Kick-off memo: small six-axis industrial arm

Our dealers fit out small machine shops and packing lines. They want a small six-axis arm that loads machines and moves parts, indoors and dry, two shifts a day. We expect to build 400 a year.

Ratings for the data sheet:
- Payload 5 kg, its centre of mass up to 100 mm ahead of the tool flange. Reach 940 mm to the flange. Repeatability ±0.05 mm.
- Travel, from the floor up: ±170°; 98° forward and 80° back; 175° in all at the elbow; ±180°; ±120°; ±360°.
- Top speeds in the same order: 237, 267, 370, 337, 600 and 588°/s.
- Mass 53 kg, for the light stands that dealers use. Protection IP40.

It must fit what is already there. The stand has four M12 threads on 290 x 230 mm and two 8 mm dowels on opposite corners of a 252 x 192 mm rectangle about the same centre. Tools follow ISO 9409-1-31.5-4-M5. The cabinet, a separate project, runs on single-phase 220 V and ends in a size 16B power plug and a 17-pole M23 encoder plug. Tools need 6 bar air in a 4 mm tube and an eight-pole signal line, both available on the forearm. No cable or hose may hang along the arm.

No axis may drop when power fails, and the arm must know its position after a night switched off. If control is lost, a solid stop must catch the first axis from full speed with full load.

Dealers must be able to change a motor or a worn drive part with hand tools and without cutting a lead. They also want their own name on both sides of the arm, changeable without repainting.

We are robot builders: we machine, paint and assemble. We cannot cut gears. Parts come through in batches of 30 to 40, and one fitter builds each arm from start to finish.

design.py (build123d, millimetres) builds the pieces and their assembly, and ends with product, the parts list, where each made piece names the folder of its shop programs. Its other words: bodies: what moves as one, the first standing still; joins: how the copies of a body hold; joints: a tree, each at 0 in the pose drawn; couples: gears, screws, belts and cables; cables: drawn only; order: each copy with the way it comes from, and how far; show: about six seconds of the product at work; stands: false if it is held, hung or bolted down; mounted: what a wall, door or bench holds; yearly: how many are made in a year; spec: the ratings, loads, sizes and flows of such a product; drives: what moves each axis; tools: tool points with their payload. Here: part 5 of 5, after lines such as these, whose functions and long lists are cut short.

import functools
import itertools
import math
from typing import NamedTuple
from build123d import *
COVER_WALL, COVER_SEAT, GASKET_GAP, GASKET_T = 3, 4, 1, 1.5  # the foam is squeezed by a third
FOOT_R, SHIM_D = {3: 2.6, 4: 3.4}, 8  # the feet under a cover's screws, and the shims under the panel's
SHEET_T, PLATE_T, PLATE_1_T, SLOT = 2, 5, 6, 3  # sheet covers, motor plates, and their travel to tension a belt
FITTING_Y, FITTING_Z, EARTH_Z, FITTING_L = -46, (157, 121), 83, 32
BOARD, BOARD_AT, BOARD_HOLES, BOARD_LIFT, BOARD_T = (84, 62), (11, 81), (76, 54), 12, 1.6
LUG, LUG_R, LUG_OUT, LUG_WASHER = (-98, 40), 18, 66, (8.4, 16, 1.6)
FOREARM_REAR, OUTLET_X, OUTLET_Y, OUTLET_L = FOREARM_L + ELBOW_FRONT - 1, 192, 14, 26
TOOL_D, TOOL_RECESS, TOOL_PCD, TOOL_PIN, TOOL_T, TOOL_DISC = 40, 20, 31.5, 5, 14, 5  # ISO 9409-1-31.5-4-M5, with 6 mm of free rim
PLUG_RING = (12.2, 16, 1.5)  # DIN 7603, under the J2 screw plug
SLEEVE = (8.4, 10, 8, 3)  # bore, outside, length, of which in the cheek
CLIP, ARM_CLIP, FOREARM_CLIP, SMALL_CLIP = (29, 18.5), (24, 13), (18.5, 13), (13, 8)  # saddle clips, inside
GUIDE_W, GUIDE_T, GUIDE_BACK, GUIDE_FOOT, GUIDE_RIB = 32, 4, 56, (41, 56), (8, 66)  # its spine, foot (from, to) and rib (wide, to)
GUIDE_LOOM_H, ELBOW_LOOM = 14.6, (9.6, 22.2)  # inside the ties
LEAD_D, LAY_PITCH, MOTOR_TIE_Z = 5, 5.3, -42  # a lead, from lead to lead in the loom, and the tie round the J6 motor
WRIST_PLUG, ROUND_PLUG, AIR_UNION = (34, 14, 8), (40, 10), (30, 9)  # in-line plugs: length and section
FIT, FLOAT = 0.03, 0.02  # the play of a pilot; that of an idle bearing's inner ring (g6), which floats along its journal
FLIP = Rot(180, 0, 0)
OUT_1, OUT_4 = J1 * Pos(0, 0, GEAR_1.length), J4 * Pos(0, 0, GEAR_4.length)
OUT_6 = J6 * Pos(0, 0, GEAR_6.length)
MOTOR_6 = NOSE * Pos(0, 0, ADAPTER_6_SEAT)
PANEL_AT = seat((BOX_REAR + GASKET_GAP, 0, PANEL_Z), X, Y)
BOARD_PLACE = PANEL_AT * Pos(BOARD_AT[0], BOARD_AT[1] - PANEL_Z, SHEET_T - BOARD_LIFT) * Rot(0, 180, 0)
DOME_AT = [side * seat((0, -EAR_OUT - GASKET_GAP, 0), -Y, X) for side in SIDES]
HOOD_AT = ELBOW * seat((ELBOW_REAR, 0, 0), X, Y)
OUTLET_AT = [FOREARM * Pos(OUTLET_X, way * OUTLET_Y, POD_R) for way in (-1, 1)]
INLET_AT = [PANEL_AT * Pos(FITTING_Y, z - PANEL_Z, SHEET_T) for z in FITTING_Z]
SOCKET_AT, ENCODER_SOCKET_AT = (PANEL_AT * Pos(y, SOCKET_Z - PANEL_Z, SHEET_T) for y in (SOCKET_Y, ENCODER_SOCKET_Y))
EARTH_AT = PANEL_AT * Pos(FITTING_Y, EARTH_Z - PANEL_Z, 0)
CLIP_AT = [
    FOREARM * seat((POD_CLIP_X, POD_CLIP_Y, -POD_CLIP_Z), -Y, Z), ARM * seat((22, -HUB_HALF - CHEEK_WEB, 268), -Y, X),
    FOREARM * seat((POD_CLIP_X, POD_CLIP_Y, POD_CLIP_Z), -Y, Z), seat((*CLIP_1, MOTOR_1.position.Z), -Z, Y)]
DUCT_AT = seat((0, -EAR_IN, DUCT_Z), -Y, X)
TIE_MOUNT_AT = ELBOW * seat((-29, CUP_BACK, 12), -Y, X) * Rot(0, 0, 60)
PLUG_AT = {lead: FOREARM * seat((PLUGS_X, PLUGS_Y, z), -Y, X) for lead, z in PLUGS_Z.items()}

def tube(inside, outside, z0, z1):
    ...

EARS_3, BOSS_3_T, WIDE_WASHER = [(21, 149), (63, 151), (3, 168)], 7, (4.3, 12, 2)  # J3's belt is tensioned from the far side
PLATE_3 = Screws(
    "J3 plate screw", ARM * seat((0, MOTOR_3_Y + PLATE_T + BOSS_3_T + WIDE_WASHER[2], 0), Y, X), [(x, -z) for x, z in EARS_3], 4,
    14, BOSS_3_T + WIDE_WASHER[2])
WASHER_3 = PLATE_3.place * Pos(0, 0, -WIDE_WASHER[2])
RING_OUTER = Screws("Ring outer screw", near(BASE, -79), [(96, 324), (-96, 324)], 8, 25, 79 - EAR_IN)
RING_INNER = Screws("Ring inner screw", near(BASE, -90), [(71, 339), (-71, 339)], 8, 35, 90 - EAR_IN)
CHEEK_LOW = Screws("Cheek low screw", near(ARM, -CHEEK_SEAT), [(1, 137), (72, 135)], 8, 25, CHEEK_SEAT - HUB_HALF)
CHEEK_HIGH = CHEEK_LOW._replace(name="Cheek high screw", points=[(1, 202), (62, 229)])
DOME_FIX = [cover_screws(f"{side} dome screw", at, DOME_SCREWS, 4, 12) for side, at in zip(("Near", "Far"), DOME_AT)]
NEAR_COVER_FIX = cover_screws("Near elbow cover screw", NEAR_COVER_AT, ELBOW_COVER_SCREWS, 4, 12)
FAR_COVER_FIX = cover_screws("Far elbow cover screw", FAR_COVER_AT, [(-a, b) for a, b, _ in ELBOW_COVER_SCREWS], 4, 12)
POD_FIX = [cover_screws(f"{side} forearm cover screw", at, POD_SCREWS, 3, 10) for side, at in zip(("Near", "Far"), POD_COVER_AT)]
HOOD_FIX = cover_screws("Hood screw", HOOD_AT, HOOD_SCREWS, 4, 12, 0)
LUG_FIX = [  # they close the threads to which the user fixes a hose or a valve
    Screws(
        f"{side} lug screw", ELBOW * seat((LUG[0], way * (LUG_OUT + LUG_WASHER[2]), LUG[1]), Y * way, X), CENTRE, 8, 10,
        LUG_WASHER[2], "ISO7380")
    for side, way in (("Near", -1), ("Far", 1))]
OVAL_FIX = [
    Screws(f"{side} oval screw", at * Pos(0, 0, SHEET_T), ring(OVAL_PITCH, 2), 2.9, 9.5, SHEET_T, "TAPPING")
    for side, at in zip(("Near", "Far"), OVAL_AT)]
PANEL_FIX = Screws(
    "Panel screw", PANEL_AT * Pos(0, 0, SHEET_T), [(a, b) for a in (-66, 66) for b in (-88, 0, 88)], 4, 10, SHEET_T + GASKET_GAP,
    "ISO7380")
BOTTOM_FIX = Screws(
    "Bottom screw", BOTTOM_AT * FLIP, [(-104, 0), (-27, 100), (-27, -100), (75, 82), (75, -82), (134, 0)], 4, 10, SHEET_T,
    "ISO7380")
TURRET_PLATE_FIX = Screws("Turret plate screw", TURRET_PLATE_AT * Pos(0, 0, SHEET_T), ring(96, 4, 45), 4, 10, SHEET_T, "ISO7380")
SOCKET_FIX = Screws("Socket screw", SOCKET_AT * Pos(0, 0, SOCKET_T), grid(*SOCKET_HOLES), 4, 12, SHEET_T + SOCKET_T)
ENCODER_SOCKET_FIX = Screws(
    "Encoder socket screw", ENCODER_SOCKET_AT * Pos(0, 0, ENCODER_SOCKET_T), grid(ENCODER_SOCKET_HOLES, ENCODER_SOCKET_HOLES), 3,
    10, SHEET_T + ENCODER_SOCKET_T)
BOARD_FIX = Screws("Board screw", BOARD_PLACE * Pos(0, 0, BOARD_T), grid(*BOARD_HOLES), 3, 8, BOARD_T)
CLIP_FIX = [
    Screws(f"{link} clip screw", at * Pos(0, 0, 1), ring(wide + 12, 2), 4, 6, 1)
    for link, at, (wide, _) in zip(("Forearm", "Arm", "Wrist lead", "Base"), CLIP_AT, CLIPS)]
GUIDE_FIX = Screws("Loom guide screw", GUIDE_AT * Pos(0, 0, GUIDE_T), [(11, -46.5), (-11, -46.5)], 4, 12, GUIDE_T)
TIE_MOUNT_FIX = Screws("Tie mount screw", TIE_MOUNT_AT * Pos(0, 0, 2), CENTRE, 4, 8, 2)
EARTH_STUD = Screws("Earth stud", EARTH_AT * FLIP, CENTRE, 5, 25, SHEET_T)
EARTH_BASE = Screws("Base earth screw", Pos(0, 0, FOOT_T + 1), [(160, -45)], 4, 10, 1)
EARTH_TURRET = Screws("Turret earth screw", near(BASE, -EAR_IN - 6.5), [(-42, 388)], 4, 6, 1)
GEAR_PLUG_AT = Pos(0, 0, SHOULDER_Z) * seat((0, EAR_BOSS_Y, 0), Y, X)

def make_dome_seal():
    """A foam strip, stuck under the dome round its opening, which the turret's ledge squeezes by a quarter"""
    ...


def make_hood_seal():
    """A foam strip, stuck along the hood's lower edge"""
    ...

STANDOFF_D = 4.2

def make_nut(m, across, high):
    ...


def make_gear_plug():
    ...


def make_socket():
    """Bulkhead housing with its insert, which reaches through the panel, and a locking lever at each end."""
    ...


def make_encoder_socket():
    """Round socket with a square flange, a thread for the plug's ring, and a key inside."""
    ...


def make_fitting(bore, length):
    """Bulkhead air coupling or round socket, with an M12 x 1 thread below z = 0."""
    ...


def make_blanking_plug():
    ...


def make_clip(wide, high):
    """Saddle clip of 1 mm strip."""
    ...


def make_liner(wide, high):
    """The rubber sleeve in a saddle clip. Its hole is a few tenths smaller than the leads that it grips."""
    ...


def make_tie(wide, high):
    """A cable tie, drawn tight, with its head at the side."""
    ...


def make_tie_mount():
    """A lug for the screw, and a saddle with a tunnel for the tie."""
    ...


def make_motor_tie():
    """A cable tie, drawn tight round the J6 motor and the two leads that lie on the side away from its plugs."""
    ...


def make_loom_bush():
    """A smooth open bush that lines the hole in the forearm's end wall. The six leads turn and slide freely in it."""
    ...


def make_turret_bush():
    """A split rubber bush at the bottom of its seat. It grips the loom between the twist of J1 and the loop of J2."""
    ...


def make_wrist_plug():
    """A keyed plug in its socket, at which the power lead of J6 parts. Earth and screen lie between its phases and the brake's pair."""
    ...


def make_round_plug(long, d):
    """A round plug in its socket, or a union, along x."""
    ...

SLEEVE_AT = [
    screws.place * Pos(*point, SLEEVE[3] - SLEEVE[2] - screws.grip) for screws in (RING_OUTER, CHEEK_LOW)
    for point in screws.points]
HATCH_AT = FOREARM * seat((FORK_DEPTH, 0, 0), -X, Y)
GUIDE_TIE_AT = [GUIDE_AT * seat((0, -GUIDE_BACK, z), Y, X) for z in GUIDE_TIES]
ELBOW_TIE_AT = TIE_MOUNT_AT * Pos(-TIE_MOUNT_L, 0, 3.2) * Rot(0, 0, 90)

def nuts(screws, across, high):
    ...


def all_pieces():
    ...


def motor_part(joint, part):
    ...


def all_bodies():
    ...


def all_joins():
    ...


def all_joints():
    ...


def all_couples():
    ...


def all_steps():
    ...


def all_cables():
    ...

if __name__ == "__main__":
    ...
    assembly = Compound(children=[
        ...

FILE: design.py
        *[at * tube(SLEEVE[0], SLEEVE[1] - FLOAT, 0, SLEEVE[2]) for at in SLEEVE_AT],  # Locating sleeve
        HATCH_AT * make_blanking_plug(),  # Blanking plug-1
        GEAR_PLUG_AT * tube(*PLUG_RING[:2], 0, PLUG_RING[2]),  # J2 plug ring-1
        GEAR_PLUG_AT * Pos(0, 0, PLUG_RING[2]) * make_gear_plug(),  # J2 screw plug-1
        *[at * piece for piece in [make_dome_seal()] for at in DOME_AT],  # Dome seal
        HOOD_AT * make_hood_seal(),  # Hood seal-1
        SOCKET_AT * make_socket(),  # Socket-1
        ENCODER_SOCKET_AT * make_encoder_socket(),  # Encoder socket-1
        INLET_AT[0] * make_fitting(4, FITTING_L),  # Air coupling-1
        INLET_AT[1] * make_fitting(8, FITTING_L),  # Tool socket-1
        OUTLET_AT[0] * make_fitting(4, OUTLET_L),  # Forearm air coupling-1
        OUTLET_AT[1] * make_fitting(8, OUTLET_L),  # Forearm tool socket-1
        *[at * Pos(0, 0, -SHEET_T) * FLIP * make_nut(12, 18, 6) for at in INLET_AT],  # Fitting nut
        EARTH_AT * Pos(0, 0, SHEET_T) * tube(5.3, 10, 0, 0.6),  # Earth washer-1
        *[EARTH_AT * Pos(0, 0, SHEET_T + z) * make_nut(5, 8, 4.7) for z in (0.6, 5.3)],  # Earth nut
        *[BOARD_PLACE * Pos(*point, -BOARD_LIFT) * tube(3, STANDOFF_D, 0, BOARD_LIFT) for point in BOARD_FIX.points],  # Board standoff
        *RING_OUTER.copies(),  # Ring outer screw
        *RING_INNER.copies(),  # Ring inner screw
        *CHEEK_LOW.copies(),  # Cheek low screw
        *CHEEK_HIGH.copies(),  # Cheek high screw
        *DOME_FIX[0].copies(),  # Near dome screw
        *DOME_FIX[1].copies(),  # Far dome screw
        *NEAR_COVER_FIX.copies(),  # Near elbow cover screw
        *FAR_COVER_FIX.copies(),  # Far elbow cover screw
        *POD_FIX[0].copies(),  # Near forearm cover screw
        *POD_FIX[1].copies(),  # Far forearm cover screw
        *HOOD_FIX.copies(),  # Hood screw
        *OVAL_FIX[0].copies(),  # Near oval screw
        *OVAL_FIX[1].copies(),  # Far oval screw
        *PANEL_FIX.copies(),  # Panel screw
        *BOTTOM_FIX.copies(),  # Bottom screw
        *TURRET_PLATE_FIX.copies(),  # Turret plate screw
        *SOCKET_FIX.copies(),  # Socket screw
        *BOARD_FIX.copies(),  # Board screw
        *EARTH_STUD.copies(),  # Earth stud
        *LUG_FIX[0].copies(),  # Near lug screw
        *LUG_FIX[1].copies(),  # Far lug screw
        *[screw.place * FLIP * tube(*LUG_WASHER[:2], 0, screw.grip) for screw in LUG_FIX],  # Lug washer
        CLIP_AT[3] * make_clip(*CLIP),  # Harness clip-1

        CLIP_AT[3] * make_liner(*CLIP),  # Harness clip liner-1
        CLIP_AT[0] * make_clip(*FOREARM_CLIP),  # Forearm clip-1
        CLIP_AT[0] * make_liner(*FOREARM_CLIP),  # Forearm clip liner-1
        CLIP_AT[1] * make_clip(*ARM_CLIP),  # Arm clip-1
        CLIP_AT[1] * make_liner(*ARM_CLIP),  # Arm clip liner-1
        CLIP_AT[2] * make_clip(*SMALL_CLIP),  # Wrist lead clip-1
        CLIP_AT[2] * make_liner(*SMALL_CLIP),  # Wrist lead clip liner-1
        *GUIDE_FIX.copies(),  # Loom guide screw
        *[at * make_tie(GUIDE_W + 0.1, GUIDE_LOOM_H) for at in GUIDE_TIE_AT],  # J2 loom tie
        TIE_MOUNT_AT * make_tie_mount(),  # Tie mount-1
        *TIE_MOUNT_FIX.copies(),  # Tie mount screw
        ELBOW_TIE_AT * make_tie(*ELBOW_LOOM),  # Elbow loom tie-1
        OUT_4 * make_loom_bush(),  # Loom bush-1
        DUCT_AT * make_turret_bush(),  # Turret bush-1
        MOTOR_6 * Pos(0, 0, MOTOR_TIE_Z) * make_motor_tie(),  # J6 lead tie-1
        PLUG_AT["P6"] * make_wrist_plug(),  # Wrist plug-1
        PLUG_AT["E6"] * make_round_plug(*ROUND_PLUG),  # Wrist encoder plug-1
        PLUG_AT["tool"] * make_round_plug(*ROUND_PLUG),  # Tool plug-1
        PLUG_AT["air"] * make_round_plug(*AIR_UNION),  # Air union-1
        *CLIP_FIX[0].copies(),  # Forearm clip screw
        *CLIP_FIX[1].copies(),  # Arm clip screw
        *CLIP_FIX[2].copies(),  # Wrist lead clip screw
        *ENCODER_SOCKET_FIX.copies(),  # Encoder socket screw
        *nuts(SOCKET_FIX, 7, 3.2),  # Socket nut
        *nuts(ENCODER_SOCKET_FIX, 5.5, 2.4),  # Encoder socket nut
        *[PANEL_AT * Pos(*point) * tube(4.1, SHIM_D, -GASKET_GAP, 0) for point in PANEL_FIX.points],  # Panel shim
        *[WASHER_3 * Pos(*point) * tube(*WIDE_WASHER[:2], 0, WIDE_WASHER[2]) for point in PLATE_3.points],  # J3 plate washer
        *[screw.place * Pos(*screw.points[0], -1) * tube(4.3, 8, 0, 1) for screw in (EARTH_BASE, EARTH_TURRET)],  # Earth terminal
        *EARTH_BASE.copies(),  # Base earth screw
        *EARTH_TURRET.copies(),  # Turret earth screw
        *CLIP_FIX[3].copies(),  # Base clip screw
    ])

# Rated and peak torque at the joint (N m): motor x ratio x 0.7, within what the reducer bears; and top speed (degrees a second).
# The belts make the ratio of J4 100 in all and that of J5 60; J4 is rated lower, for the drag of its hollow shaft's seals.
# Top speed takes 3950, 4450, 4930, 5620, 6000 and 4900 rpm: within each motor's top rpm, for a move and at less than rated torque.
# Stretched out with 5 kg, J2 holds 157 N m and J3 63. With that load 100 mm off the flange, J4 and J5 hold 16.6.
RATINGS = {
    "J1": (165, 430, 237), "J2": (165, 430, 267), "J3": (70, 175, 370), "J4": (21, 70, 337), "J5": (20, 40, 600),
    "J6": (5.4, 18, 588)}
TOOL_POINT = list((OUT_6 * Pos(0, 0, TOOL_T)).position)

product = {
    "name": "Six-axis industrial arm, 5 kg, 940 mm",
    "yearly": 400,
    "pieces": all_pieces(),
    "bodies": all_bodies(),
    "joins": all_joins(),
    "joints": all_joints(),
    "couples": all_couples(),
    "drives": [
        {
            "joint": joint, "by": [motor_part(joint, "stator"), motor_part(joint, "rotor")], "rated": rated, "peak": peak,
            "speed": speed, "brake": True}
        for joint, (rated, peak, speed) in RATINGS.items()],
    "tools": [{"on": "Tool flange-1", "at": TOOL_POINT, "payload_kg": 5}],
    "cables": all_cables(),
    "order": all_steps(),
    "show": [
        {"move": {"J1": -45, "J2": -70, "J3": 5, "J5": -55}, "seconds": 1.4},
        {"move": {"J2": -25, "J3": 25, "J5": -85, "J6": 180}, "seconds": 0.9},
        {"move": {"J1": 130, "J4": 90, "J5": 40, "J6": -200}, "seconds": 1.6},
        {"move": {"J2": -75, "J3": 15, "J4": 180, "J5": 45}, "seconds": 1.0},
        {"move": {"J1": 0, "J2": 0, "J3": 0, "J4": 0, "J5": 0, "J6": 0}, "seconds": 1.6}],
    "stands": False,
    "mounted": ["Base-1"],
    "spec": {
        "grams": 53000, "volts": 220, "ip": 40, "mates": [["Tool flange-1", f"PCD {TOOL_PCD}"]],
        "loads": [{"on": "Tool flange-1", "newtons": 50, "way": [0, 0, -1], "at": TOOL_POINT}]},
}
